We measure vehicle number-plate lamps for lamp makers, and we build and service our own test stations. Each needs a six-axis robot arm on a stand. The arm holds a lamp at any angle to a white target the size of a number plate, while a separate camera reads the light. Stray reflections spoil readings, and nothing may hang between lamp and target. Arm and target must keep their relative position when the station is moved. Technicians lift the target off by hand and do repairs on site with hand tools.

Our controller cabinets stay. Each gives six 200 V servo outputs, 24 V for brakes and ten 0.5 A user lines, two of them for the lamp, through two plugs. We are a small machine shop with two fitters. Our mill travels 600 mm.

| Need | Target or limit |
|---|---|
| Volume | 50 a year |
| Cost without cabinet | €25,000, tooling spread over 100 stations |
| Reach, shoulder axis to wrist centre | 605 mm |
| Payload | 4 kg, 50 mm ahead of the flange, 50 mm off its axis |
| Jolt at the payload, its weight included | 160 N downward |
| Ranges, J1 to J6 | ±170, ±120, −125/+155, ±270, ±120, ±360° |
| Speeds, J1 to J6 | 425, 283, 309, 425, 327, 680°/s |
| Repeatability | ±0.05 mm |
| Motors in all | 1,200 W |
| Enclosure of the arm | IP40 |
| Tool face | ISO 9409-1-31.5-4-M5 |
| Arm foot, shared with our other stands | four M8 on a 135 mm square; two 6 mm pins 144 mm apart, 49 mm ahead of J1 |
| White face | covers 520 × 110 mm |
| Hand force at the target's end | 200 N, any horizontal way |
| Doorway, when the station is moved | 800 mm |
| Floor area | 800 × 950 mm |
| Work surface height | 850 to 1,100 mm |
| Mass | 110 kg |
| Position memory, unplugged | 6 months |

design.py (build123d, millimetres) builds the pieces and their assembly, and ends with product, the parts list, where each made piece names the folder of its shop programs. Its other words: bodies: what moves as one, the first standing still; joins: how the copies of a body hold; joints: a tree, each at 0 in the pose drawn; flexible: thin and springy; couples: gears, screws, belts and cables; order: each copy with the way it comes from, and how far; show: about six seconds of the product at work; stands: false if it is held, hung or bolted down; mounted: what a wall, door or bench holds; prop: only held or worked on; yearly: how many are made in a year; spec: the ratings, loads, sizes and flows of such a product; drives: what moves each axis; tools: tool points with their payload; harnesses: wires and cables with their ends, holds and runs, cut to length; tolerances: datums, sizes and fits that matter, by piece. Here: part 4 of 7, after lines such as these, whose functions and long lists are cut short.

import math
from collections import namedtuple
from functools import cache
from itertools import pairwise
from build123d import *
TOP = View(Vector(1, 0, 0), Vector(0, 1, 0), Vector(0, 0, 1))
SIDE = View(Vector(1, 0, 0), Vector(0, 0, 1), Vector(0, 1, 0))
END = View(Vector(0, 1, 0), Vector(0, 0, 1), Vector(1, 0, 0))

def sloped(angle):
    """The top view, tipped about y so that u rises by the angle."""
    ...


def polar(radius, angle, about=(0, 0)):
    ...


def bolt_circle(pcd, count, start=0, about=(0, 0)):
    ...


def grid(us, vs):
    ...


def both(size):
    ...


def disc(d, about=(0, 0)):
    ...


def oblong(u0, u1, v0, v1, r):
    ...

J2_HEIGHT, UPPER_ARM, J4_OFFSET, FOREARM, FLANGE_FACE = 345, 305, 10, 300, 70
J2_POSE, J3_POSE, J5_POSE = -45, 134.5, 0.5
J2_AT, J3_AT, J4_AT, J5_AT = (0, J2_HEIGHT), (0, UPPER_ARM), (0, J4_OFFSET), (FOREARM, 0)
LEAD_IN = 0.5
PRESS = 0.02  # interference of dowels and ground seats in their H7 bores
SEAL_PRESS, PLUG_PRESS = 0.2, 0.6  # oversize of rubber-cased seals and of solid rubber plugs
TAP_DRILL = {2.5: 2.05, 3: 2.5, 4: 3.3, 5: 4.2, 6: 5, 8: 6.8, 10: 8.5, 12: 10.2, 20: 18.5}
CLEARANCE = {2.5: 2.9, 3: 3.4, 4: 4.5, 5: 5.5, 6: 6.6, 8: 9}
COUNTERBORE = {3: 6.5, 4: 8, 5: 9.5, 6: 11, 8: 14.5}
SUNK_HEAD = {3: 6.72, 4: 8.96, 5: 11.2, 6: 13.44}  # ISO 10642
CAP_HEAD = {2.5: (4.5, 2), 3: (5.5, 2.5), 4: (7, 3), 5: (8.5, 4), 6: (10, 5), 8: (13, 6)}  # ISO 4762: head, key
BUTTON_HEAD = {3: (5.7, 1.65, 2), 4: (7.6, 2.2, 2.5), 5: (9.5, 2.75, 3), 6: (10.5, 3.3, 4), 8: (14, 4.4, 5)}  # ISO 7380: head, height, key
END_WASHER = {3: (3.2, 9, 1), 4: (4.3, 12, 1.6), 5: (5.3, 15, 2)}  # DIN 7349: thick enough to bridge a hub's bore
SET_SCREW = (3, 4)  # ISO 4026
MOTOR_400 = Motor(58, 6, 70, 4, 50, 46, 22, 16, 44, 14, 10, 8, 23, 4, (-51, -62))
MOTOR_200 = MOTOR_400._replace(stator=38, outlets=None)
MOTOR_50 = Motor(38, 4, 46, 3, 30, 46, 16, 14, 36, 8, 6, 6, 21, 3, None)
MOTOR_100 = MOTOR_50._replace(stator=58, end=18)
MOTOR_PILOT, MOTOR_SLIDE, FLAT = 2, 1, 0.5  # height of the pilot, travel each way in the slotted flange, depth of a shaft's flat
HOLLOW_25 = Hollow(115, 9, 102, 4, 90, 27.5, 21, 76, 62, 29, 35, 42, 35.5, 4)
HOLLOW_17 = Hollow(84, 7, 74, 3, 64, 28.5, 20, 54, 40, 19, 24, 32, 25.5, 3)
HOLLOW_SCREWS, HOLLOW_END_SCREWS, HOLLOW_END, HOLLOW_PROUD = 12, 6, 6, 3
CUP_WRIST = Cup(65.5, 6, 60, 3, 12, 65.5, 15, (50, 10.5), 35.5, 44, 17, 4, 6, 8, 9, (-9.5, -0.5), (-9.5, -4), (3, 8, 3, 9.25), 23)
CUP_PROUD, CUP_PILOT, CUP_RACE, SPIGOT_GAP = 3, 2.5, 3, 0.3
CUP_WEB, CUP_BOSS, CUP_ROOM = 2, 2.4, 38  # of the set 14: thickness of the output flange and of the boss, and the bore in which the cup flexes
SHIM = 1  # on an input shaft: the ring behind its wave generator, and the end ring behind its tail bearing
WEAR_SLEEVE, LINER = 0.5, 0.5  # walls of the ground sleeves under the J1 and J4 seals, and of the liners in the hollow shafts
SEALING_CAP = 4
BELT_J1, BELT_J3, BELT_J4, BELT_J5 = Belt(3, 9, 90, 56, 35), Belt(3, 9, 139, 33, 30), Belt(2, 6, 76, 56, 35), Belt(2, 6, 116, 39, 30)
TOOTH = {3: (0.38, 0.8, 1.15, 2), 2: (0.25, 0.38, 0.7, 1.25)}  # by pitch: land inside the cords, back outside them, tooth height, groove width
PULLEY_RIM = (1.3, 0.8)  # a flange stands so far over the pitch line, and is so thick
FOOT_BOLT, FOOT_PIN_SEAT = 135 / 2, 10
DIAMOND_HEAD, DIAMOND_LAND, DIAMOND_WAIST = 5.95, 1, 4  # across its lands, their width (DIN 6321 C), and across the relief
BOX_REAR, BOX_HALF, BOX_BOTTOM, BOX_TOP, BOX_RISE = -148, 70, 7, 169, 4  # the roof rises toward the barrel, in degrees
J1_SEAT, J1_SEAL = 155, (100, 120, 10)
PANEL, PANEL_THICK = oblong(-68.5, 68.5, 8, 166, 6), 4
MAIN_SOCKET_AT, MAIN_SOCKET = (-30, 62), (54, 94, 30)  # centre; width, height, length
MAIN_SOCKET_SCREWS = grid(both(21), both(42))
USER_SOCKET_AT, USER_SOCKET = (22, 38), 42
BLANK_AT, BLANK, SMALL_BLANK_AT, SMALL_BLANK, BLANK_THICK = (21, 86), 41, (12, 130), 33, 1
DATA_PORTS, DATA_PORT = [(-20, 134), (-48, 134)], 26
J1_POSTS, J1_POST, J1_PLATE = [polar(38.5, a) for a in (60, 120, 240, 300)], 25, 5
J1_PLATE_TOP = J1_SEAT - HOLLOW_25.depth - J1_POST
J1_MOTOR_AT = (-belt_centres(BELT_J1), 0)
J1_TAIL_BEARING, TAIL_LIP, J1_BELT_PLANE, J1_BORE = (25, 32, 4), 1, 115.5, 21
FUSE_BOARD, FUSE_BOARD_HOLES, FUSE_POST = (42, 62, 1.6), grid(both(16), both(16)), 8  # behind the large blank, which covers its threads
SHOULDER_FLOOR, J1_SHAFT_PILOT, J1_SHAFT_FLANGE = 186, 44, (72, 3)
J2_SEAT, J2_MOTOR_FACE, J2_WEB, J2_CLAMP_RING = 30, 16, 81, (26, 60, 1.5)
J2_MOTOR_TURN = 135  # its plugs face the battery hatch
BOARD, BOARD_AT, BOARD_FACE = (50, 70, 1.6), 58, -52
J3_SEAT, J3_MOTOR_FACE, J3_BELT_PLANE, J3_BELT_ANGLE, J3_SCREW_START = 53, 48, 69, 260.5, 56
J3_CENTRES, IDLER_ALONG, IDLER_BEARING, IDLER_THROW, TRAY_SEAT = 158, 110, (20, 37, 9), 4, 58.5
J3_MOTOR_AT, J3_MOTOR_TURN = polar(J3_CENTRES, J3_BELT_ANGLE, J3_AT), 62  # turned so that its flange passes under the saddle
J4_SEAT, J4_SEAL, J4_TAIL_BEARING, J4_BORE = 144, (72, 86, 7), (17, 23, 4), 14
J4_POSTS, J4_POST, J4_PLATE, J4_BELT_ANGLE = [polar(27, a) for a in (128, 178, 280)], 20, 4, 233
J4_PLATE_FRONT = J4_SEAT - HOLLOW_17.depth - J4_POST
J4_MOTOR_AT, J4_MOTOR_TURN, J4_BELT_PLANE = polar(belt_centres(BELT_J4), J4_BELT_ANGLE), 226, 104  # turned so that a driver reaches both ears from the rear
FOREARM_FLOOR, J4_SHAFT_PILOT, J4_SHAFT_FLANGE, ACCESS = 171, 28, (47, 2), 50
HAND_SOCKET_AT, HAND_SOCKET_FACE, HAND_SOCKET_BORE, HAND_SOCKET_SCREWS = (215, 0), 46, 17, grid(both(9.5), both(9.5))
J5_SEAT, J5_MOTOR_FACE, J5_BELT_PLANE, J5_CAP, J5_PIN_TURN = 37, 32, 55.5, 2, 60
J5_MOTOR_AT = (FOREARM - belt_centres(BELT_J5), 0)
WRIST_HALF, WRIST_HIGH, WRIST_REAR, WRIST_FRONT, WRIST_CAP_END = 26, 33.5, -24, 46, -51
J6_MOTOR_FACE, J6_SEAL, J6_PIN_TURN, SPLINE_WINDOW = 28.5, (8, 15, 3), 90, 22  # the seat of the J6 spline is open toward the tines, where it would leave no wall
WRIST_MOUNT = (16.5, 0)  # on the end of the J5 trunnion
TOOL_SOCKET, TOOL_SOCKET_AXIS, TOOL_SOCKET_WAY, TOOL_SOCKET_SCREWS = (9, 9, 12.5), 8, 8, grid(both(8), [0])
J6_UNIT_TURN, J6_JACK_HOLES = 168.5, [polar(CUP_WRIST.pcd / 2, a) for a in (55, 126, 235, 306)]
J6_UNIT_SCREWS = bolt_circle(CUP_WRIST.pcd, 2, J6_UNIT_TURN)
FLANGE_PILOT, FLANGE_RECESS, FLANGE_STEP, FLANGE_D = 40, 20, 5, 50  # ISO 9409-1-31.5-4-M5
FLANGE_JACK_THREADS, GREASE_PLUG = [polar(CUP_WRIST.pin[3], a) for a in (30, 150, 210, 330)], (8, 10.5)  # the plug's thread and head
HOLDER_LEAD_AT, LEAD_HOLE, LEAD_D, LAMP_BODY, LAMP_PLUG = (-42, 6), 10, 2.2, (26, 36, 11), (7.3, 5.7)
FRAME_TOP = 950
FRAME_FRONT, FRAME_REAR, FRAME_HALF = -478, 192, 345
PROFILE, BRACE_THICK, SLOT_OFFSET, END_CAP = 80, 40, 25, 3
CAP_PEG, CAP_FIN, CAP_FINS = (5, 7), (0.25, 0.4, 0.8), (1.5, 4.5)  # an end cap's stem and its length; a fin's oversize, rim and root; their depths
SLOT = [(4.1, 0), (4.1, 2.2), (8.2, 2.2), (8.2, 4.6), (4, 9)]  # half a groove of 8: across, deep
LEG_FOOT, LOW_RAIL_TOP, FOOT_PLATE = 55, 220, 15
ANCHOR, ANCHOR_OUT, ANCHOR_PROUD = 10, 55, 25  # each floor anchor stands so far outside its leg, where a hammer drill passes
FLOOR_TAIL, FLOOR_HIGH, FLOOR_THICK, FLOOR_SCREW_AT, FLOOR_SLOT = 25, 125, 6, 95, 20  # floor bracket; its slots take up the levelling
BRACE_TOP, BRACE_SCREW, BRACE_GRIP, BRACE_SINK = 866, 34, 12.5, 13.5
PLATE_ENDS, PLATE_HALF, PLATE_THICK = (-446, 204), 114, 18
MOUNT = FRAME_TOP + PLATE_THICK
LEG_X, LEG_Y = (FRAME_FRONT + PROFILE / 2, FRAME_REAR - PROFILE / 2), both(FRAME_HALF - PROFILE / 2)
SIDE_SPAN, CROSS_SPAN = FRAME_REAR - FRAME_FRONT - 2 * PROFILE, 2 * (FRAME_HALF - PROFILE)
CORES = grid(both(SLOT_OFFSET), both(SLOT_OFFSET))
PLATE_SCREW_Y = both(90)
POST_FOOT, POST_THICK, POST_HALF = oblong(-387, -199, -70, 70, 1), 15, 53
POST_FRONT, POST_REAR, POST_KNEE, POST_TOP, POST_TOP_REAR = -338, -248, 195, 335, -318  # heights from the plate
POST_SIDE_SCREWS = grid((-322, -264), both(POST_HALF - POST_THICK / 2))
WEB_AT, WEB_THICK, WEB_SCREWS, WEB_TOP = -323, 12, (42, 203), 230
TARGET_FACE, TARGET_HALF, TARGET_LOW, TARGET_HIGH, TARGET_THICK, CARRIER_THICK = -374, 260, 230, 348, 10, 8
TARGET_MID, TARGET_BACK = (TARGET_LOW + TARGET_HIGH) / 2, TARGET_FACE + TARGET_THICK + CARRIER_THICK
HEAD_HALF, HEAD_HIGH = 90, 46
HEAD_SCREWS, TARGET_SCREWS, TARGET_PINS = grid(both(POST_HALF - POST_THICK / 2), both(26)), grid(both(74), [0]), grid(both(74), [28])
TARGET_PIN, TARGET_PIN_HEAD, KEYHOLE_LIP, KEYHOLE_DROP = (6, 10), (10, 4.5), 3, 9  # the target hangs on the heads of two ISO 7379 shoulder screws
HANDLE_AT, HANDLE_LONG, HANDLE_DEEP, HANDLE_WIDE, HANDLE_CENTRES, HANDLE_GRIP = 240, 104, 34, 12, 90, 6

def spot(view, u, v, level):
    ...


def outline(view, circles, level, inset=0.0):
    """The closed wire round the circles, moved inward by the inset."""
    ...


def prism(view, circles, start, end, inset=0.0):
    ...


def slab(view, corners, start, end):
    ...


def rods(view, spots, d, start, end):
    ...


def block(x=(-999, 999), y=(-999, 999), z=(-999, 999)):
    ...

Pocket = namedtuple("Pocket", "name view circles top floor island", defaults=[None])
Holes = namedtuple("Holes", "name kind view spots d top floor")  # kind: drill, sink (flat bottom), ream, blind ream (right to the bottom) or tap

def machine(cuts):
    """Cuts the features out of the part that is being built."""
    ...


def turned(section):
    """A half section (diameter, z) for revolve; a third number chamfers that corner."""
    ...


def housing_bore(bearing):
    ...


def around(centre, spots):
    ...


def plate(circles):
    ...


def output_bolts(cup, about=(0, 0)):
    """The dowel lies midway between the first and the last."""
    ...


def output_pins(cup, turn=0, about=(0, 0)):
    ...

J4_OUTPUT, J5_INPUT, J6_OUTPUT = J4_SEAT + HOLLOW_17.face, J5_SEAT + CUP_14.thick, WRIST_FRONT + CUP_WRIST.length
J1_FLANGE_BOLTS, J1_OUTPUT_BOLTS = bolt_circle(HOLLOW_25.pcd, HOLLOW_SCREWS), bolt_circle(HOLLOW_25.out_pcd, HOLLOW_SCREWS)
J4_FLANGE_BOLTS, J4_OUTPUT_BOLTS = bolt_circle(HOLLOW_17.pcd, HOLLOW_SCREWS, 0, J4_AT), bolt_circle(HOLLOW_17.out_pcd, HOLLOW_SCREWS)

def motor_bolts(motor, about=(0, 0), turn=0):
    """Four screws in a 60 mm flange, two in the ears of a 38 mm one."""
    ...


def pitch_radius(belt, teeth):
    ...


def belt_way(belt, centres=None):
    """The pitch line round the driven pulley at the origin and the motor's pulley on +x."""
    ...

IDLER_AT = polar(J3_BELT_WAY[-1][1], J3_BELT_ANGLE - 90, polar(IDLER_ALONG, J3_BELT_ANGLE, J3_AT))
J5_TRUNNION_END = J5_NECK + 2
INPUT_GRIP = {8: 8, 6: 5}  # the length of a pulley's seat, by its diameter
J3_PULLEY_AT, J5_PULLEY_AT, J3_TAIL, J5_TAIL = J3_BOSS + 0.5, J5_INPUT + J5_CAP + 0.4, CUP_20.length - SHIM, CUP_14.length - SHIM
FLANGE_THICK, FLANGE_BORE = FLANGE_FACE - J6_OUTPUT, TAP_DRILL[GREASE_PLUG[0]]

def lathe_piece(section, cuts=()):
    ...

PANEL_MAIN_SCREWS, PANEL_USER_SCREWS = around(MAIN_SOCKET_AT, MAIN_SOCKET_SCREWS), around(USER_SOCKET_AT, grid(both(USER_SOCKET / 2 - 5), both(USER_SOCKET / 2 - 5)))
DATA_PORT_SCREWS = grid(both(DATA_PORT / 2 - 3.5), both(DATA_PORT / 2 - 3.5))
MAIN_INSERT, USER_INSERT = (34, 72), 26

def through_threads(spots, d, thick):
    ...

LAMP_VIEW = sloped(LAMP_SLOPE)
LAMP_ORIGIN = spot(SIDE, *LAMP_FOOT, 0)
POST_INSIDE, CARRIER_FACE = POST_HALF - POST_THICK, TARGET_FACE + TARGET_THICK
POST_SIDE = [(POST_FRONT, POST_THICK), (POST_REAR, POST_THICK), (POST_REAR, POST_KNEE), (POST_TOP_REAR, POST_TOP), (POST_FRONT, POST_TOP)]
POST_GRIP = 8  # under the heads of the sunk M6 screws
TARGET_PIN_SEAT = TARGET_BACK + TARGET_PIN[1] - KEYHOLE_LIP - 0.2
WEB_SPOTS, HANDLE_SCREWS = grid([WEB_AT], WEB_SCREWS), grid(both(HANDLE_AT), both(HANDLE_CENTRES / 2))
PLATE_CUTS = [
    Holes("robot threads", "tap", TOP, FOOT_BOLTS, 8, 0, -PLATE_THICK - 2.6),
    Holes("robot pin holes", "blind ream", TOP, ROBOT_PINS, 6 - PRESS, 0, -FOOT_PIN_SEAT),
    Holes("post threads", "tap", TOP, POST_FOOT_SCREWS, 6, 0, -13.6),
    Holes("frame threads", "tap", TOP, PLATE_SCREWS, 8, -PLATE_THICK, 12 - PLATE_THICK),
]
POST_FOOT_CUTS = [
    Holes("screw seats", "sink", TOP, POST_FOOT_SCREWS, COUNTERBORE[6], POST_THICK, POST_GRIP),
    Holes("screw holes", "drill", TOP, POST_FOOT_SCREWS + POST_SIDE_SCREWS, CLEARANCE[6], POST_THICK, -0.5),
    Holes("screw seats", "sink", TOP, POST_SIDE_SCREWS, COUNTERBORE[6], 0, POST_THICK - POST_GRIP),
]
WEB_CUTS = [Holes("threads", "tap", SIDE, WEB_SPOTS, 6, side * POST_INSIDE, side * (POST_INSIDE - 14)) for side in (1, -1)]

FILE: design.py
HEAD_CUTS = [
    Holes("screw seats", "sink", END, HEAD_SCREWS, COUNTERBORE[6], TARGET_BACK, POST_FRONT - POST_GRIP),
    Holes("screw holes", "drill", END, HEAD_SCREWS + TARGET_SCREWS, CLEARANCE[6], TARGET_BACK, POST_FRONT + 0.5),
    Holes("pin seats", "sink", END, TARGET_PINS, TARGET_PIN[0] + 0.1, TARGET_BACK, TARGET_PIN_SEAT),
    Holes("pin threads", "tap", END, TARGET_PINS, 5, TARGET_PIN_SEAT, POST_FRONT + 1.7),
]


def post_side_cuts(side):
    return [Holes("screw holes", "drill", SIDE, WEB_SPOTS, CLEARANCE[6], side * POST_HALF, side * (POST_INSIDE - 0.5)),
            Holes("foot threads", "tap", TOP, [s for s in POST_SIDE_SCREWS if s[1] * side > 0], 6, POST_THICK, POST_THICK + 14),
            Holes("head threads", "tap", END, [(u, TARGET_MID + v) for u, v in HEAD_SCREWS if u * side > 0], 6, POST_FRONT, POST_FRONT + 14)]


def milled(stock, cuts):
    with BuildPart() as piece:
        add(stock)
        machine(cuts)
    return piece.part


def make_common_plate():
    return milled(block(PLATE_ENDS, both(PLATE_HALF), (-PLATE_THICK, 0)), PLATE_CUTS)


def make_post_foot():
    return milled(prism(TOP, POST_FOOT, 0, POST_THICK), POST_FOOT_CUTS)


def make_near_post_side():
    return milled(slab(SIDE, POST_SIDE, -POST_INSIDE, -POST_HALF), post_side_cuts(-1))


def make_far_post_side():
    return milled(slab(SIDE, POST_SIDE, POST_INSIDE, POST_HALF), post_side_cuts(1))


def make_post_web():
    return milled(block((WEB_AT - WEB_THICK / 2, WEB_AT + WEB_THICK / 2), both(POST_INSIDE), (POST_THICK, WEB_TOP)), WEB_CUTS)


def make_post_head():
    return milled(block((TARGET_BACK, POST_FRONT), both(HEAD_HALF), both(HEAD_HIGH)), HEAD_CUTS)


def make_target():
    with BuildPart() as target:
        with BuildSketch():
            Rectangle(2 * TARGET_HALF, TARGET_HIGH - TARGET_LOW)
        extrude(amount=TARGET_THICK)
    return target.part


CARRIER_CUTS = [through_threads(TARGET_SCREWS, 6, CARRIER_THICK), through_threads(HANDLE_SCREWS, 4, CARRIER_THICK)]
KEYHOLE_CUTS = [cut for u, v in TARGET_PINS for head, neck in [(TARGET_PIN_HEAD[0] + 1, TARGET_PIN[0] + 0.4)] for cut in (
    Pocket("room for the pin's head", TOP, [(u, v - drop, head / 2 + 0.5) for drop in (0, KEYHOLE_DROP)], -1, CARRIER_THICK - KEYHOLE_LIP),
    Pocket("keyhole, mouth", TOP, disc(head, (u, v - KEYHOLE_DROP)), CARRIER_THICK - KEYHOLE_LIP - 0.5, CARRIER_THICK + 0.5),
    Pocket("keyhole, neck", TOP, [(u, v - drop, neck / 2) for drop in (0.2, KEYHOLE_DROP)], CARRIER_THICK - KEYHOLE_LIP - 0.5, CARRIER_THICK + 0.5))]


def make_target_carrier(cuts=(*KEYHOLE_CUTS, *CARRIER_CUTS)):
    with BuildPart() as carrier:
        with BuildSketch():
            Rectangle(2 * TARGET_HALF, TARGET_HIGH - TARGET_LOW)
        extrude(amount=CARRIER_THICK)
        machine(cuts)
    return carrier.part


def make_handle():
    end = HANDLE_LONG / 2
    with BuildPart() as handle:
        with BuildSketch(Plane.YZ) as side:
            Polygon((-end, 0), (end, 0), (end, 7), (end - 15, HANDLE_DEEP), (15 - end, HANDLE_DEEP), (-end, 7), align=None)
            fillet(side.vertices().group_by(Axis.Y)[-1], 7)
            RectangleRounded(HANDLE_LONG - 28, 2 * (HANDLE_DEEP - 7), 5, mode=Mode.SUBTRACT)
        extrude(amount=HANDLE_WIDE / 2, both=True)
        with Locations([(0, y, HANDLE_DEEP) for y in both(HANDLE_CENTRES / 2)]):
            CounterBoreHole(CLEARANCE[4] / 2, COUNTERBORE[4] / 2, HANDLE_DEEP - HANDLE_GRIP)
    return handle.part


# ================================================================ Frame
KEY_HOLE = 6  # the key reaches each screw in a groove through the profile


def groove(face, along, turn):
    """A groove in the face that lies so far out along y, turned about the profile's middle."""
    points = [(along + u, face - deep) for u, deep in SLOT[::-1]] + [(along - u, face - deep) for u, deep in SLOT]
    return Face(Wire.make_polygon(points)).rotate(Axis.Z, turn)


@cache
def profile_section():
    with BuildSketch() as section:
        RectangleRounded(PROFILE, PROFILE, 2)
        add([groove(PROFILE / 2, along, turn) for along in both(SLOT_OFFSET) for turn in (0, 90, 180, 270)], mode=Mode.SUBTRACT)
        with Locations(CORES):
            Circle(TAP_DRILL[8] / 2, mode=Mode.SUBTRACT)
        RectangleRounded(40, 40, 4, mode=Mode.SUBTRACT)
        with PolarLocations(0, 4):
            Polygon((22.5, -18.5), (29.5, -18.5), (34.5, -14.4), (37.5, -14.4), (37.5, 14.4), (34.5, 14.4), (29.5, 18.5), (22.5, 18.5), align=None, mode=Mode.SUBTRACT)
    return section.sketch


@cache
def brace_section():
    with BuildSketch() as section:
        RectangleRounded(PROFILE, BRACE_THICK, 2)
        add([*(groove(BRACE_THICK / 2, along, turn) for along in both(SLOT_OFFSET) for turn in (0, 180)), *(groove(PROFILE / 2, 0, turn) for turn in (90, 270))], mode=Mode.SUBTRACT)
        RectangleRounded(28.8, 34, 3, mode=Mode.SUBTRACT)
    return section.sketch


def end_threads(length):
    return [Holes("end threads", "tap", TOP, CORES, 8, end * length / 2, end * (length / 2 - 22)) for end in (1, -1)]


def key_holes(view, middles):
    return Holes("key holes", "drill", view, [s for z in middles for s in around((0, z), CORES)], KEY_HOLE, PROFILE / 2 - SLOT[-1][1], SLOT[-1][1] - PROFILE / 2 - 1)


CROSS_RAIL, LEG = 2 * (FRAME_HALF - END_CAP), FRAME_TOP - PROFILE - LEG_FOOT
LEG_MIDDLE, LOW_RAIL_AT = LEG_FOOT + LEG / 2, LOW_RAIL_TOP - PROFILE / 2
CROSS_RAIL_CUTS = [key_holes(SIDE, LEG_Y), key_holes(END, LEG_Y), key_holes(SIDE, [])._replace(spots=grid(both(SLOT_OFFSET), PLATE_SCREW_Y))]
LEG_CUTS = [*end_threads(LEG), key_holes(SIDE, [LOW_RAIL_AT - LEG_MIDDLE]), key_holes(END, [LOW_RAIL_AT - LEG_MIDDLE])]


def rail(length, cuts):
    with BuildPart() as piece:
        extrude(profile_section(), amount=length / 2, both=True)
        machine(cuts)
    return piece.part


def make_cross_rail():
    return rail(CROSS_RAIL, CROSS_RAIL_CUTS)


def make_side_rail():
    return rail(SIDE_SPAN, end_threads(SIDE_SPAN))


def make_low_cross_rail():
    return rail(CROSS_SPAN, end_threads(CROSS_SPAN))


def make_leg():
    return rail(LEG, LEG_CUTS)


BRACE_VIEW = sloped(45)  # its level runs square to the mitred ends


def brace_screws(span, outer):
    """At each end: where the screw lies in the view of the mitres, the level of the mitre, and the way out of it."""
    tip = span / 2 + PROFILE / math.sqrt(2)
    return [((end * (tip - BRACE_SCREW), outer * (SLOT_OFFSET - (PROFILE - BRACE_THICK) / 2)), end * span / 2, end) for end in (1, -1)]


def brace_cuts(span, outer):
    return [Holes("way for the head", "drill", BRACE_VIEW, [at], BRACE_SINK, level - end * (BRACE_SCREW + 8), level - end * BRACE_GRIP) for at, level, end in brace_screws(span, outer)]


def brace_seats(span, outer):
    return [Plane(spot(BRACE_VIEW, *at, level - end * BRACE_GRIP), z_dir=BRACE_VIEW.w * -end) for at, level, end in brace_screws(span, outer)]


def brace(span, outer):
    with BuildPart() as piece:
        extrude(brace_section(), amount=span, both=True)
        add(slab(BRACE_VIEW, [(-999, -50), (999, -50), (999, 50), (-999, 50)], *both(span / 2)), mode=Mode.INTERSECT)
        machine(brace_cuts(span, outer))
        with Locations(brace_seats(span, outer)):
            CounterSinkHole(CLEARANCE[6] / 2, BRACE_SINK / 2, BRACE_GRIP + 1, 90)
    return piece.part


def make_near_brace():
    return brace(SIDE_SPAN, 1)


def make_far_brace():
    return brace(SIDE_SPAN, -1)


def make_rear_brace():
    return brace(CROSS_SPAN, 1)


FOOT_PLATE_GRIP = 6
FOOT_PLATE_CUTS = [Holes("screw seats", "sink", TOP, CORES, COUNTERBORE[8], -FOOT_PLATE, -FOOT_PLATE_GRIP), Holes("screw holes", "drill", TOP, CORES, CLEARANCE[8], -FOOT_PLATE_GRIP, 0.5),
                   Holes("foot thread", "tap", TOP, [(0, 0)], 12, -FOOT_PLATE, 3.6)]
FOOT_PLATE_OUTLINE = oblong(*both(PROFILE / 2), *both(PROFILE / 2), 2)


def make_foot_plate():
    return milled(prism(TOP, FOOT_PLATE_OUTLINE, -FOOT_PLATE, 0), FOOT_PLATE_CUTS)


# ================================================================ Bought parts
# Cap screws are class 12.9, the others 10.9. Every screw of a motor, reducer, pulley, trunnion or cheek goes in with a medium threadlocker, which also seals
# the threads that open into a reducer's grease. Reducer screws take 1.9 N m (M3; 1 with a button head), 4.3 (M4; 3 in the wrist), 8.7 (M5), 10 (M6, button head) and 25 (M8); those under the lips of a groove take 7.
# Motor screws take 1.2 (M3) and 2.5 (M4), the cheeks' M5, whose heads bear on the casting, 4.5, and the four M8 of the arm's foot 30.
def headed(section, top, key, deep):
    with BuildPart() as screw:
        revolve(turned(section), axis=Axis.Z)
        with BuildSketch(Plane.XY.offset(top)):
            RegularPolygon(key / 2, 6, major_radius=False)
        extrude(amount=-deep, mode=Mode.SUBTRACT)
    return screw.part


def cap_screw(d, length):
    head, key = CAP_HEAD[d]
    return headed([(0, -length), (d, -length, 0.12 * d), (d, 0), (head, 0), (head, d, 0.1 * d), (0, d)], d, key, 0.55 * d)


def button_screw(d, length):
    head, high, key = BUTTON_HEAD[d]
    return headed([(0, -length), (d, -length, 0.12 * d), (d, 0), (head, 0), (head, 0.15 * high), (0.8 * head, 0.62 * high), (0.48 * head, high), (0, high)], high, key, 0.6 * high)


def sunk_screw(d, length):
    return headed([(0, -length), (d, -length, 0.12 * d), (d, (d - SUNK_HEAD[d]) / 2), (SUNK_HEAD[d], 0), (0, 0)], 0, BUTTON_HEAD[d][2], 0.45 * d)


def set_screw(d, length):
    return headed([(0, -length), (d, -length, d / 6), (d, 0, 0.1 * d), (0, 0)], 0, d / 2, length / 2)


def make_target_pin():
    (d, long), (head, high) = TARGET_PIN, TARGET_PIN_HEAD
    return headed([(0, -9.5), (5, -9.5, 0.6), (5, 0), (d, 0), (d, long), (head, long), (head, long + high, 0.6), (0, long + high)], long + high, 3, 2.5)


def make_floor_anchor():
    """It is set 65 deep in the concrete; only what stands above the floor is drawn and weighed"""
    return lathe_piece([(0, 0), (ANCHOR, 0), (ANCHOR, ANCHOR_PROUD, 1), (0, ANCHOR_PROUD)])


def screw_plug(d, length, head, high):
    return headed([(0, -length), (d, -length, 0.5), (d, 0), (head, 0), (head, high, 0.6), (0, high)], high, d / 2, 0.8 * high)


def ring(bore, outer, thick):
    return lathe_piece([(bore, 0), (outer, 0), (outer, thick), (bore, thick)])


def dowel(d, length):
    return lathe_piece([(0, 0), (d, 0, 0.1 * d), (d, length, 0.1 * d), (0, length)])


def make_diamond_pin():
    """Its head is ground under size and relieved toward the round pin, so that it only clocks the base.
    It is pressed in with its lands square to the line of the pins, within 3 degrees"""
    edge = math.sqrt(DIAMOND_HEAD ** 2 - DIAMOND_LAND ** 2) / 2
    flank = [(edge, DIAMOND_LAND / 2), (edge, DIAMOND_HEAD)]
    relief = [(0, DIAMOND_WAIST / 2), *flank, *((-x, y) for x, y in flank[::-1])]
    with BuildPart() as pin:
        revolve(turned([(0, 0), (6, 0, 0.6), (6, FOOT_PIN_SEAT), (DIAMOND_HEAD, FOOT_PIN_SEAT), (DIAMOND_HEAD, 20, 0.6), (0, 20)]), axis=Axis.Z)
        add([slab(TOP, [(x, side * y) for x, y in relief], FOOT_PIN_SEAT, 21) for side in (1, -1)], mode=Mode.SUBTRACT)
    return pin.part


def raceway(bore, outer, wide, play=0.0):
    return vee(bore + 0.4 * (outer - bore) + play, wide / 2, -0.1 * (outer - bore))


def bearing_inner(bore, outer, wide):
    race = raceway(bore, outer, wide)
    return lathe_piece([(bore, 0, 0.15), (race[0][0], 0), *race[::-1], (race[0][0], wide), (bore, wide, 0.15)])


def bearing_outer(bore, outer, wide):
    """With its balls and seals, which stand back from the faces."""
    race, lip = raceway(bore, outer, wide, 0.1), outer - 0.3 * (outer - bore)
    return lathe_piece([(race[0][0], 0.3), (lip, 0.3), (lip, 0), (outer, 0, 0.15), (outer, wide, 0.15), (lip, wide), (lip, wide - 0.3), (race[0][0], wide - 0.3), *race])


def lip_seal(bore, outer, wide):
    t = (outer - bore) / 5
    return lathe_piece([(bore + t, 0), (outer + SEAL_PRESS, 0), (outer + SEAL_PRESS, wide, 0.3), (outer - t, wide), (outer - t, 0.3 * wide), (bore + 2 * t, 0.3 * wide), (bore + 2 * t, 0.75 * wide), (bore, 0.75 * wide), (bore, 0.55 * wide), (bore + t, 0.35 * wide)])


def wear_sleeve(seal):
    """Its nose is tapered, and leads the lip on."""
    bore, long = seal[0] - 2 * WEAR_SLEEVE, seal[2] + 1.5
    return lathe_piece([(bore, 0), (seal[0], 0), (seal[0], long - 1), (bore + 0.2, long), (bore, long)])


def liner(section):
    """It is rolled up to go in and springs out in a hollow shaft, where its flared ends catch; it keeps the loose wires off the metal."""
    (bore, low, foot), (_, high, mouth) = section[0], section[-1]
    outside = [(bore + 2 * foot, low), (bore, low + foot), (bore, high - mouth), (bore + 2 * mouth, high)]
    with BuildPart() as sleeve:
        revolve(turned([*outside, *((d - 2 * LINER, z) for d, z in outside[::-1])]), axis=Axis.Z, revolution_arc=356)
    return sleeve.part


def end_ring(bearing):
    """It backs the tail bearing's outer ring against the next link, and is picked from steps of 0.02 to leave the input shaft 0.02 to 0.04 of end play.
    So the wave generator's thrust (82 N at J3, 33 at J5) meets solid metal both ways."""
    return ring(bearing[1] - 0.4 * (bearing[1] - bearing[0]), bearing[1], SHIM)

def sealing_cap(d):
    """It closes the way to a wave generator's end screw, and keeps the grease in."""
    return lathe_piece([(0, 0), (d + PLUG_PRESS, 0), (d + PLUG_PRESS, -SEALING_CAP, 0.6), (d - 2.4, -SEALING_CAP), (d - 2.4, -1.2), (0, -1.2)])


def o_ring(bore, cord):
    with BuildPart() as seal:
        Torus((bore + cord) / 2, cord / 2)
    return seal.part


def hexagon(flats, long, d, stud=0, deep=None):
    """A nut, or with a stud a male and female standoff."""
    with BuildPart() as piece:
        with BuildSketch():
            RegularPolygon(flats / 2, 6, major_radius=False)
        extrude(amount=long)
        if stud:
            Cylinder(d / 2, stud, align=(Align.CENTER, Align.CENTER, Align.MAX))
        with Locations((0, 0, long)):
            Hole(d / 2, deep or long)
    return piece.part


def make_earth_nut():
    """M5, with a nylon insert."""
    with BuildPart() as nut:
        with BuildSketch():
            RegularPolygon(4, 6, major_radius=False)
        extrude(amount=4.7)
        with BuildSketch(nut.faces().sort_by(Axis.Z)[-1]):
            Circle(3.75)
        extrude(amount=1.5, taper=20)
        Hole(2.5)
    return nut.part


TIE_MOUNT, TIE_MOUNT_FLOOR = (15, 9.5, 5), 1.5


def make_tie_mount():
    with BuildPart() as mount:
        Box(*TIE_MOUNT, align=(Align.CENTER, Align.CENTER, Align.MIN))
        with Locations((0, 0, TIE_MOUNT[2])):
            CounterBoreHole(1.6, 3.2, TIE_MOUNT[2] - TIE_MOUNT_FLOOR)
        with Locations((0, 0, 3.2)):
            Box(4, 12, 1.4, mode=Mode.SUBTRACT)
    return mount.part


def slot_nut(d):
    with BuildPart() as nut:
        with BuildSketch(Plane.YZ):
            Polygon((-3.9, 1), (-3.9, 0), (-7.5, 0), (-7.5, -2.4), (-4.5, -5.4), (4.5, -5.4), (7.5, -2.4), (7.5, 0), (3.9, 0), (3.9, 1), align=None)
        extrude(amount=10, both=True)
        Hole(d / 2)
    return nut.part


def make_end_cap():
    """Four slim pegs stand clear in the cores of the profile; their thin fins grip, and fold as far as the extruded cores stray."""
    (stem, long), (over, rim, root) = CAP_PEG, CAP_FIN
    tip = TAP_DRILL[8] + over
    fins = [corner for deep in CAP_FINS for corner in ((stem, -deep), (tip, -deep), (tip, -deep - rim), (stem, -deep - root))]
    peg = lathe_piece([(0, 0), (stem, 0), *fins, (stem, -long, LEAD_IN), (0, -long)])
    with BuildPart() as cap:
        add(prism(TOP, FOOT_PLATE_OUTLINE, 0, END_CAP))
        with Locations(CORES):
            add(peg)
    return cap.part


def make_levelling_foot():
    with BuildPart() as foot:
        revolve(turned([(0, 0), (76, 0), (76, 6), (28, 17), (12, 17), (12, 80, 1), (0, 80)]), axis=Axis.Z)
        with BuildSketch(Plane.XY.offset(17)):
            RegularPolygon(7, 6, major_radius=False)
        extrude(amount=8)
    return foot.part


def make_thumb_screw():  # DIN 464 M6 x 25
    return lathe_piece([(0, -25), (6, -25, 0.6), (6, 0), (12, 0), (12, 10), (24, 10, 0.5), (24, 15, 0.5), (0, 15)])


def sockets(view, places, level, way):
    """Shrouds for crimp plugs: each place is a spot and the plug's size across u and v."""
    for (u, v), (a, b) in places:
        add(prism(view, oblong(u - a / 2 - 0.4, u + a / 2 + 0.4, v - b / 2 - 0.4, v + b / 2 + 0.4, 0.3), level + way * 3, level - way * 6.2), mode=Mode.SUBTRACT)


MAIN_POWER, MAIN_SIGNAL, SOCKET_BACK = ((-7, 0), (6.9, 37)), ((8, 0), (6.9, 25)), 6


def make_main_socket():
    """Bulkhead housing with its locking lever; two crimp modules go in from behind."""
    wide, high, long = MAIN_SOCKET
    with BuildPart() as socket:
        with BuildSketch():
            RectangleRounded(wide, high, 5)
            with Locations(MAIN_SOCKET_SCREWS):
                Circle(CLEARANCE[4] / 2, mode=Mode.SUBTRACT)
        extrude(amount=-4)
        with BuildSketch():
            RectangleRounded(wide - 8, high - 24, 5)
        extrude(amount=-long)
        with BuildSketch(Plane.XY.offset(-long)):
            RectangleRounded(wide - 14, high - 30, 3)
            with GridLocations(7, 6, 4, 10):
                Rectangle(1.5, 1.5, mode=Mode.SUBTRACT)
        extrude(amount=14, mode=Mode.SUBTRACT)
        with BuildSketch(Plane.XY.offset(-14)):  # the lever
            with Locations((-14, 0)):
                RectangleRounded(46, high - 19, 4)
            Rectangle(wide, high - 24, mode=Mode.SUBTRACT)
        extrude(amount=-9)
        with BuildSketch():
            RectangleRounded(*MAIN_INSERT, 3)
        extrude(amount=SOCKET_BACK)
        sockets(TOP, [MAIN_POWER, MAIN_SIGNAL], SOCKET_BACK, 1)
    return socket.part


USER_PLUG = ((0, 0), (12, 5))


def make_user_socket():
    with BuildPart() as socket:
        revolve(turned([(0, -24), (36, -24, 1.5), (36, -9), (31, -9), (31, 0), (USER_INSERT, 0), (USER_INSERT, SOCKET_BACK), (0, SOCKET_BACK)]), axis=Axis.Z)
        with BuildSketch():
            RectangleRounded(USER_SOCKET, USER_SOCKET, 3)
            with Locations(around((-USER_SOCKET_AT[0], -USER_SOCKET_AT[1]), PANEL_USER_SCREWS)):
                Circle(CLEARANCE[3] / 2, mode=Mode.SUBTRACT)
        extrude(amount=-2)
        sockets(TOP, [USER_PLUG], SOCKET_BACK, 1)
    return socket.part


HAND_SOCKET_LONG = 9


def make_hand_socket():
    """It is plugged to the loom above the forearm, and goes in without turning."""
    body = HAND_SOCKET_BORE - 0.5
    with BuildPart() as socket:
        revolve(turned([(0, -HAND_SOCKET_LONG), (body, -HAND_SOCKET_LONG, LEAD_IN), (body, 0), (19, 0), (19, 4, 1), (15, 4), (15, 8, 1.5), (0, 8)]), axis=Axis.Z)
        with BuildSketch():
            RectangleRounded(DATA_PORT, DATA_PORT, 3)
            with Locations(HAND_SOCKET_SCREWS):
                Circle(CLEARANCE[3] / 2, mode=Mode.SUBTRACT)
        extrude(amount=2)
        sockets(TOP, [USER_PLUG], -HAND_SOCKET_LONG, -1)
    return socket.part


def make_data_port_cap():
    with BuildPart() as cap:
        revolve(turned([(0, -9), (17, -9, 1.5), (17, 0), (14, 0), (14, 3), (0, 3)]), axis=Axis.Z)
        with BuildSketch():
            RectangleRounded(DATA_PORT, DATA_PORT, 3)
            with Locations(DATA_PORT_SCREWS):
                Circle(CLEARANCE[3] / 2, mode=Mode.SUBTRACT)
        extrude(amount=-2)
    return cap.part


def make_access_plug():
    """Its bead catches behind the cast wall"""
    waist, bead = ACCESS + PLUG_PRESS, ACCESS + 2
    return lathe_piece([(ACCESS - 5, -4.9), (bead, -4.9, 0.6), (bead, -4), (waist, -4), (waist, 0), (ACCESS + 4, 0), (ACCESS + 4, 1.2, 0.5), (0, 1.2), (0, -0.5), (ACCESS - 5, -0.5)])


def make_lead_grommet():
    """It is slit, and closes round the lead after the plug has passed the hole"""
    return lathe_piece([(LEAD_D, -4), (LEAD_HOLE + SEAL_PRESS, -4, 0.5), (LEAD_HOLE + SEAL_PRESS, 0), (LEAD_HOLE + 3, 0), (LEAD_HOLE + 3, 1.5, 0.5), (LEAD_D, 1.5, 0.3)])


TOOL_INSERT = ((0, 0), (4.5, 3.4))


def make_tool_socket():
    """An angled M5 socket. Its crimp insert is plugged in from below before it is screwed down"""
    with BuildPart() as socket:
        with BuildSketch():
            RectangleRounded(23, TOOL_SOCKET[1] + 2, 3)
            with Locations(TOOL_SOCKET_SCREWS):
                Circle(CLEARANCE[3] / 2, mode=Mode.SUBTRACT)
        extrude(amount=2)
        with BuildSketch():
            RectangleRounded(*TOOL_SOCKET[:2], 0.5)
        extrude(amount=TOOL_SOCKET[2])
        with BuildSketch():
            Rectangle(*(size + 0.8 for size in TOOL_INSERT[1]))
        extrude(amount=3.2, mode=Mode.SUBTRACT)
        add(rods(SIDE, [(0, TOOL_SOCKET_AXIS)], 7.2, TOOL_SOCKET[1] / 2, TOOL_SOCKET[1] / 2 - 5.2), mode=Mode.SUBTRACT)
    return socket.part


def make_grease_plug():
    (d, head), long = GREASE_PLUG, FLANGE_THICK - FLANGE_STEP
    with BuildPart() as screw:
        revolve(turned([(0, -long), (d, -long, 0.5), (d, 0), (head, 0), (head, 0.6), (6, 0.6), (5.4, 0.9), (0, 0.9)]), axis=Axis.Z)
        with BuildSketch(Plane.XY.offset(0.9)):
            Rectangle(3.6, 0.8)
            Rectangle(0.8, 3.6)
        extrude(amount=-2, mode=Mode.SUBTRACT)
    return screw.part


# ---- Servo motors: the flange's face on z = 0, the shaft up; the plugs go in at +x, or from behind
POWER_PLUG, ENCODER_PLUG = (8.5, 6.5), (8, 5)


def motor_length(m):
    return m.stator + m.brake + m.encoder


def motor_sockets(m):
    """The view, the level of the mouths, the way out, and the places of the power and the encoder socket."""
    if m.outlets:
        return END, m.body / 2 + (2 if m.body > 40 else 0.3), 1, [((0, z), size) for z, size in zip(m.outlets, (POWER_PLUG, ENCODER_PLUG))]
    return TOP, -motor_length(m), -1, [((0, -6), POWER_PLUG), ((0, 6), ENCODER_PLUG)]


def socket_carrier(m):
    return "encoder" if not m.outlets else "stator" if m.outlets[1] > -m.stator else "brake"


def socket_block(m, low, high):
    view, level, way, places = motor_sockets(m)
    add(block((m.body / 2 - 6, level), both(5.5), (low, high)))
    sockets(view, places, level, way)


def motor_stator(m):
    """Flange, case and windings, with a bearing at each end."""
    with BuildPart() as stator:
        revolve(turned([(m.shaft + 0.1, -m.stator), (m.body, -m.stator, 0.5), (m.body, 0), (m.pilot, 0), (m.pilot, MOTOR_PILOT, 0.3), (m.shaft + 0.1, MOTOR_PILOT), (m.shaft + 0.1, -7), (m.body / 2 + 1, -7),
                        (m.body / 2 + 1, 6 - m.stator), (m.shaft + 0.1, 6 - m.stator)]), axis=Axis.Z)
        with BuildSketch():
            if m.body > 40:
                RectangleRounded(m.body + 2, m.body + 2, 6.5)
            else:
                add(plate([(0, -m.pcd / 2, 3.8), (0.1, 0, m.body / 2 - 1), (0, m.pcd / 2, 3.8), (-0.1, 0, m.body / 2 - 1)]))
            Circle(m.body / 2 - 3, mode=Mode.SUBTRACT)
            with Locations(motor_bolts(m)):
                SlotCenterToCenter(2 * MOTOR_SLIDE, m.screw + 0.3, mode=Mode.SUBTRACT)
        extrude(amount=-m.flange)
        if socket_carrier(m) == "stator":
            socket_block(m, m.outlets[1] - 4, m.outlets[0] + 5.5)
    return stator.part


def motor_rotor(m):
    tail = -m.stator - m.brake - 4
    with BuildPart() as rotor:
        revolve(turned([(0, tail), (m.shaft, tail), (m.shaft, 7 - m.stator), (m.body / 2, 7 - m.stator), (m.body / 2, -8), (m.shaft, -8), (m.shaft, m.shoulder, 0.2), (m.seat, m.shoulder), (m.seat, m.end, 0.3),
                        (m.end_screw, m.end), (m.end_screw, m.end - 9), (0, m.end - 9)]), axis=Axis.Z)
        add(block(x=(m.seat / 2 - FLAT, 20), z=(m.shoulder, 99)), mode=Mode.SUBTRACT)
    return rotor.part


def motor_brake(m):
    rear = -m.stator - m.brake
    with BuildPart() as brake:
        revolve(turned([(m.shaft + 0.5, rear), (m.body, rear, 1), (m.body, -m.stator, 0.5), (m.shaft + 0.5, -m.stator)]), axis=Axis.Z)
        if socket_carrier(m) == "brake":
            socket_block(m, rear + 1, -m.stator)
    return brake.part


def motor_encoder(m):
    front, rear = -m.stator - m.brake, -motor_length(m)
    view, level, way, places = motor_sockets(m)
    with BuildPart() as encoder:
        revolve(turned([(0, rear), (m.cap, rear, 3), (m.cap, front), (m.shaft + 1, front), (m.shaft + 1, front - 5), (0, front - 5)]), axis=Axis.Z)
        if view is TOP:
            sockets(view, places, level, way)
    return encoder.part


def vee(d, z, size):
    return [(d, z - size), (d + 2 * size, z), (d, z + size)]


def hollow_housing(u, posts):
    top, race = u.face - HOLLOW_PROUD, u.face / 2
    with BuildPart() as housing:
        revolve(turned([(u.shaft + 0.2, -u.depth), (u.body, -u.depth, 0.8), (u.body, 0), (u.flange, 0), (u.flange, u.thick), (u.body, u.thick), (u.body, top, 0.8), (u.out + 0.3, top), *vee(u.out + 0.3, race, 2.5)[::-1],
                        (u.out + 0.3, 1.5), (u.out - 9, 1.5), (u.out - 9, -6), (u.out - 11.8, -6), (u.out - 11.8, -18), (u.shaft + 0.2, -18)]), axis=Axis.Z)
        add(rods(TOP, bolt_circle(u.pcd, HOLLOW_SCREWS), u.screw + 0.5, 0, u.thick), mode=Mode.SUBTRACT)
        add(rods(TOP, posts, u.post_screw, -u.depth, 8 - u.depth), mode=Mode.SUBTRACT)
    return housing.part


def hollow_output(u):
    """The output flange with the flexspline."""
    with BuildPart() as output:
        revolve(turned([(u.shaft + 0.2, 2), (u.out - 13.2, 2), (u.out - 13.2, -17), (u.out - 12, -17), (u.out - 12, 2), (u.out, 2), *vee(u.out, u.face / 2, 2.5), (u.out, u.face, 0.3), (u.shaft + 0.2, u.face)]), axis=Axis.Z)
        add(rods(TOP, bolt_circle(u.out_pcd, HOLLOW_SCREWS), u.screw, u.face, u.face - 9), mode=Mode.SUBTRACT)
    return output.part


def hollow_input(u):
    """The hollow input shaft with the wave generator."""
    end = -u.depth - HOLLOW_END
    with BuildPart() as shaft:
        revolve(turned([(u.bore, end), (u.end, end, 0.3), (u.end, -u.depth - 0.4), (u.shaft, -u.depth - 0.4), (u.shaft, -16), (u.out - 13.5, -16), (u.out - 13.5, -8), (u.shaft, -8), (u.shaft, u.face - 1), (u.bore, u.face - 1)]), axis=Axis.Z)
        add(rods(TOP, bolt_circle(u.end_pcd, HOLLOW_END_SCREWS), 3, end, end + 5), mode=Mode.SUBTRACT)
    return shaft.part


def cup_housing(u, spots, hole, seal=None):
    """Circular spline and the outer ring of the output bearing; the flange's seat lies on z = 0."""
    top = u.length - CUP_PROUD
    spigot = [(u.teeth + 0.2, -u.spigot[1]), (u.spigot[0], -u.spigot[1], 0.3), (u.spigot[0], 0)] if u.spigot else [(u.teeth + 0.2, 0)]
    flange = [(u.flange, u.thick), (u.body, u.thick)] if u.flange > u.body else []
    room = [(u.out + 0.3, top - 2 * CUP_RACE - 0.5), (CUP_ROOM, top - 2 * CUP_RACE - 0.5), (CUP_ROOM, u.rim[1])] if u.boss else [(u.out + 0.3, u.rim[1])]
    with BuildPart() as housing:
        revolve(turned([*spigot, (u.flange, 0, 0.3), *flange, (u.body, top, 0.3), (u.out + 0.3, top), *vee(u.out + 0.3, top - CUP_RACE, 1.8)[::-1], *room, (u.teeth + 0.2, u.rim[1])]), axis=Axis.Z)
        add(rods(TOP, spots, hole, 0, top if u is CUP_WRIST else u.thick), mode=Mode.SUBTRACT)
        if u is CUP_WRIST:
            add([*rods(TOP, J6_UNIT_SCREWS, 3, top, top - 10), *rods(TOP, J6_JACK_HOLES, TAP_DRILL[3], top, 0)], mode=Mode.SUBTRACT)
        if seal:
            add(ring(seal[0] - 0.4 * seal[1], seal[0] + 2.4 * seal[1], 0.8 * seal[1]), mode=Mode.SUBTRACT)
    return housing.part


def cup_output(u, tail=None):
    """The output flange with the flexspline cup; a set 14 shows its diaphragm, boss and clamp ring. The middle takes a sealing cap, or the tail bearing of an input shaft."""
    web, mouth, race = u.length - u.out_thick, 0.7 - (u.spigot[1] if u.spigot else 0), u.length - CUP_PROUD - CUP_RACE
    bore, (pin, pin_long, proud, _) = housing_bore(tail) if tail else u.centre, u.pin
    if u.boss:
        flange, diaphragm = u.length - CUP_WEB, u.length - CUP_WEB - CUP_BOSS
        cup = [(u.boss + 1.5, web), (u.boss + 1.5, diaphragm - 0.8), (u.boss, diaphragm), (u.teeth - 1, diaphragm), (u.teeth - 1, mouth), (u.teeth, mouth), (u.teeth, diaphragm + 0.5), (u.boss, diaphragm + 0.5),
               (u.boss, flange), (CUP_ROOM, flange), (CUP_ROOM, race - CUP_RACE), (u.out, race - CUP_RACE)]
    else:
        cup = [(u.teeth - 1, web), (u.teeth - 1, mouth), (u.teeth, mouth), (u.teeth, web), (u.out, web)]
    with BuildPart() as output:
        revolve(turned([*cup, *vee(u.out, race, 1.8), (u.out, u.length, 0.3), (bore, u.length), (bore, web, 0.3)]), axis=Axis.Z)
        add(rods(TOP, output_bolts(u), CLEARANCE[u.out_screw] if u.boss else u.out_screw, web, u.length), mode=Mode.SUBTRACT)
        add(rods(TOP, output_pins(u), pin - PRESS, u.length, u.length + proud - pin_long), mode=Mode.SUBTRACT)
    return output.part


def flatted_bore(d, low, high, flat=FLAT):
    return prism(TOP, disc(d), low, high) & block(x=(-99, d / 2 - flat))


def wave_generator(u, bore, flat):
    low, high = u.hub
    with BuildPart() as generator:
        revolve(turned([(0, low), (2 * bore, low, 0.8 if low < u.rim[0] else 0.2), (2 * bore, high), (0, high)]), axis=Axis.Z)
        revolve(turned([(2 * bore - 1, u.rim[0]), (u.teeth - 1.3, u.rim[0]), (u.teeth - 1.3, u.rim[1]), (2 * bore - 1, u.rim[1])]), axis=Axis.Z)
        add(flatted_bore(bore, low, high, flat), mode=Mode.SUBTRACT)
    return generator.part


# ---- Toothed belts and their pulleys
def toothed(belt, teeth):
    land, back, tooth, gap = TOOTH[belt.pitch]
    with BuildSketch() as wheel:
        Circle(pitch_radius(belt, teeth) - land)
        with PolarLocations(pitch_radius(belt, teeth) - land, teeth):
            SlotOverall(2 * tooth + 0.25, gap, mode=Mode.SUBTRACT)
    return wheel.sketch


# The hub stands on z = 0 and the belt runs at middle. The end screw draws it against the shaft's shoulder, through a thick washer at grip, and a set screw bears on the shaft's flat.
# The two pulleys of a belt have one flange each, on opposite sides: a motor's lies toward the motor, so that its bare end slides into the slack belt.
Pulley = namedtuple("Pulley", "belt teeth middle motor grip flange")
DRAW = 0.2  # a hub stands so far over the end of its shaft


def motor_pulley(belt, plane, face, m):
    return Pulley(belt, belt.driver, plane - face - m.shoulder, m, m.end - m.shoulder + DRAW, -1)


def input_pulley(belt, plane, level, m):
    return Pulley(belt, belt.driven, plane - level, m, INPUT_GRIP[m.seat] + DRAW, 1)


PULLEYS = {"J1 motor": motor_pulley(BELT_J1, J1_BELT_PLANE, J1_PLATE_TOP - J1_PLATE, MOTOR_400), "J4 motor": motor_pulley(BELT_J4, J4_BELT_PLANE, J4_PLATE_FRONT - J4_PLATE, MOTOR_100),
           "J3 motor": motor_pulley(BELT_J3, J3_BELT_PLANE, J3_MOTOR_FACE, MOTOR_200), "J3 input": input_pulley(BELT_J3, J3_BELT_PLANE, J3_PULLEY_AT, MOTOR_200),
           "J5 motor": motor_pulley(BELT_J5, J5_BELT_PLANE, J5_MOTOR_FACE, MOTOR_50), "J5 input": input_pulley(BELT_J5, J5_BELT_PLANE, J5_PULLEY_AT, MOTOR_50)}


def set_screw_at(p):
    """Where its tip bears."""
    return p.motor.seat / 2 - FLAT, 0, max(p.grip - 4, p.grip / 2)


def pulley(p):
    r, half, (over, rim), seat = pitch_radius(p.belt, p.teeth), p.belt.width / 2 + 0.6, PULLEY_RIM, p.motor.seat
    with BuildPart() as wheel:
        extrude(Pos(0, 0, p.middle) * toothed(p.belt, p.teeth), amount=half, both=True)
        with Locations((0, 0, p.middle + p.flange * (half + rim / 2))):
            Cylinder(r + over, rim)
        Cylinder(seat, p.grip, align=(Align.CENTER, Align.CENTER, Align.MIN))
        add([flatted_bore(seat, -1, p.grip), prism(TOP, disc(END_WASHER[p.motor.end_screw][1] + 1), p.grip, 40)], mode=Mode.SUBTRACT)
        add(rods(END, [set_screw_at(p)[1:]], SET_SCREW[0], 0, r), mode=Mode.SUBTRACT)
    return wheel.part


def ring_pulley(belt, unit, thick):
    """It lies against the end of a hollow input shaft, on z = 0, and is centred by its lip. Its flange lies toward the reducer."""
    with BuildPart() as wheel:
        extrude(toothed(belt, belt.driven), amount=-thick)
        Cylinder(pitch_radius(belt, belt.driven) + PULLEY_RIM[0], PULLEY_RIM[1], align=(Align.CENTER, Align.CENTER, Align.MAX))
        add(ring(unit.end, unit.end + 2.6, 2.5))
        add([prism(TOP, disc(unit.bore), 1, -20), *rods(TOP, bolt_circle(unit.end_pcd, HOLLOW_END_SCREWS), CLEARANCE[3], 1, -20)], mode=Mode.SUBTRACT)
    return wheel.part


def timing_belt(belt, way=None):
    land, back, tooth, gap = TOOTH[belt.pitch]
    circles = way or belt_way(belt)
    cords = outline(TOP, circles, -belt.width / 2)
    flank = [(-0.42 * gap, 0), (-0.2 * gap, tooth), (0.2 * gap, tooth), (0.42 * gap, 0)]
    places = [(((k + 0.5) * belt.pitch + along) / (belt.teeth * belt.pitch), land + deep) for k in range(belt.teeth) for along, deep in flank]
    with BuildPart() as loop:
        extrude(Face(outline(TOP, circles, -belt.width / 2, -back), [Wire.make_polygon([cords @ t + TOP.w.cross(cords % t) * deep for t, deep in places])]), amount=belt.width, dir=(0, 0, 1))
    return loop.part


# ================================================================ Where everything lies
def pose(view, at, level, way, turn=0):
    """A place whose z runs with or against the view's level, and whose x is turned from u toward v."""
    return Plane(spot(view, *at, level), x_dir=spot(view, *polar(1, turn), 0), z_dir=view.w * way).location


def on(view, spots, level, way):
    return [pose(view, s, level, way) for s in spots]


def within(frame, places):
    return [frame * place for place in places]


DECK = Pos(0, 0, MOUNT)
TARGET = DECK * Pos(0, 0, TARGET_MID)
ROBOT = DECK * Rot(0, 0, 180)
ARM = ROBOT * Pos(0, 0, J2_HEIGHT) * Rot(0, J2_POSE, 0)
ELBOW = ARM * Pos(0, 0, UPPER_ARM) * Rot(0, J3_POSE - 90, 0)
FORE = ELBOW * Pos(0, 0, J4_OFFSET)
WRIST = FORE * Pos(FOREARM, 0, 0) * Rot(0, J5_POSE, 0)

LIP, RING_SPARE, RING_TERMINAL = SLOT[1][1], 2.5, 1  # a groove's lip; a ring pulley is wider than its belt
LEGS, TOP_RAIL_AT, FRAME_MIDDLE = grid(LEG_X, LEG_Y), FRAME_TOP - PROFILE / 2, sum(LEG_X) / 2
LEG_CORES = [s for leg in LEGS for s in around(leg, CORES)]
SIDE_RAILS, LOW_RAILS = on(END, grid(LEG_Y, (TOP_RAIL_AT, LOW_RAIL_AT)), FRAME_MIDDLE, 1), on(SIDE, grid(LEG_X, [LOW_RAIL_AT]), 0, 1)
FLOOR_BRACKETS = [pose(TOP, (x, math.copysign(FRAME_HALF + ANCHOR_OUT, y)), 0, 1, -math.copysign(90, y)) for x, y in LEGS]
BRACE_OUT = FRAME_HALF - BRACE_THICK / 2
BRACES = [(Pos(x, y, BRACE_TOP - span / 2 - PROFILE / math.sqrt(2)) * Rot(0, 0, turn) * Rot(0, -45, 0), span, outer) for x, y, turn, span, outer in
          ((FRAME_MIDDLE, -BRACE_OUT, 180, SIDE_SPAN, 1), (FRAME_MIDDLE, BRACE_OUT, 180, SIDE_SPAN, -1), (FRAME_REAR - BRACE_THICK / 2, 0, 270, CROSS_SPAN, 1))]
PANEL_FACE, J1_MOTOR_FACE, J4_MOTOR_FACE = BOX_REAR - PANEL_THICK, J1_PLATE_TOP - J1_PLATE, J4_PLATE_FRONT - J4_PLATE
J1_MOTOR, J1_REDUCER = pose(TOP, J1_MOTOR_AT, J1_MOTOR_FACE, 1, 180), Pos(0, 0, J1_SEAT)
J2_MOTOR, J2_REDUCER = pose(SIDE, (0, 0), J2_MOTOR_FACE, 1, J2_MOTOR_TURN), pose(SIDE, (0, 0), J2_SEAT, 1)
J3_MOTOR, J3_REDUCER = pose(SIDE, J3_MOTOR_AT, J3_MOTOR_FACE, 1, J3_MOTOR_TURN), pose(SIDE, J3_AT, J3_SEAT, -1, J3_SCREW_START)
J4_MOTOR, J4_REDUCER = pose(END, J4_MOTOR_AT, J4_MOTOR_FACE, 1, J4_MOTOR_TURN), pose(END, (0, 0), J4_SEAT, 1)
J5_MOTOR, J5_REDUCER = pose(SIDE, J5_MOTOR_AT, J5_MOTOR_FACE, 1), pose(SIDE, J5_AT, J5_INPUT, -1)
J6_MOTOR, J6_REDUCER = pose(END, (0, 0), J6_MOTOR_FACE, 1, 180), pose(END, (0, 0), WRIST_FRONT, 1)
J1_INPUT_END, J4_INPUT_END = J1_REDUCER * Pos(0, 0, -HOLLOW_25.depth - HOLLOW_END), J4_REDUCER * Pos(0, 0, -HOLLOW_17.depth - HOLLOW_END)
J2_GENERATOR, J6_GENERATOR = J2_MOTOR * Pos(0, 0, J2_SEAT - J2_MOTOR_FACE), J6_MOTOR * Pos(0, 0, WRIST_FRONT - J6_MOTOR_FACE)
J2_OUTPUT_FLANGE, J3_OUTPUT_FLANGE, J5_OUTPUT_FLANGE = pose(SIDE, (0, 0), J2_SEAT, 1, J2_POSE), pose(SIDE, J3_AT, J3_SEAT, -1, 90 - J3_POSE), pose(SIDE, J5_AT, J5_INPUT, -1, J5_PIN_TURN - J5_POSE)
J6_OUTPUT_FLANGE, TOOL_PLACE = pose(END, (0, 0), WRIST_FRONT, 1, J6_PIN_TURN), pose(END, (0, 0), FLANGE_FACE, 1)
J3_SHAFT_PLACE, J5_SHAFT_PLACE = pose(SIDE, J3_AT, J3_SEAT, 1), pose(SIDE, J5_AT, J5_INPUT, 1)
IDLER_PLACE, WRIST_MOUNT_PLACE = pose(SIDE, IDLER_AT, TRAY_SEAT, 1, J3_BELT_ANGLE), pose(SIDE, WRIST_MOUNT, -WRIST_HALF - J5_TRUNNION_END, -1, 90)
BRACKET_BOLT = J1_OUTPUT_BOLTS[3]
BASE_BRACKET, SHOULDER_BRACKET = pose(TOP, J1_OUTPUT_BOLTS[0], J1_MOTOR_FACE - J1_POST, -1, 180), pose(TOP, BRACKET_BOLT, SHOULDER_FLOOR + J1_SHAFT_FLANGE[1], 1, 270)
J1_MOTOR_BOLTS = motor_bolts(MOTOR_400, J1_MOTOR_AT)
PANEL_BRACKET = pose(TOP, J1_MOTOR_BOLTS[2], J1_MOTOR_FACE - MOTOR_400.flange, -1, 225)
BOARD_PLACE = pose(END, (0, BOARD_AT), BOARD_FACE, -1, 180)
FUSE_BOARD_PLACE, FOREARM_BRACKET = pose(END, BLANK_AT, BOX_REAR + FUSE_POST, 1), pose(END, J4_OUTPUT_BOLTS[0], FOREARM_FLOOR + J4_SHAFT_FLANGE[1], 1, 180)
LAMP_PLACE = Pos(LAMP_ORIGIN) * pose(LAMP_VIEW, (0, 0), 0, -1)


def on_floor_brackets(level):
    """The two screws of each bracket, so far from the leg's face."""
    return [at * pose(END, (y, FLOOR_SCREW_AT), ANCHOR_OUT - level, -1, 90) for at in FLOOR_BRACKETS for y in both(SLOT_OFFSET)]


def on_flat(hub, x, y, z):
    """A set screw whose tip bears at this spot of the hub."""
    return [hub * pose(END, (y, z), x + SET_SCREW[1], 1)]
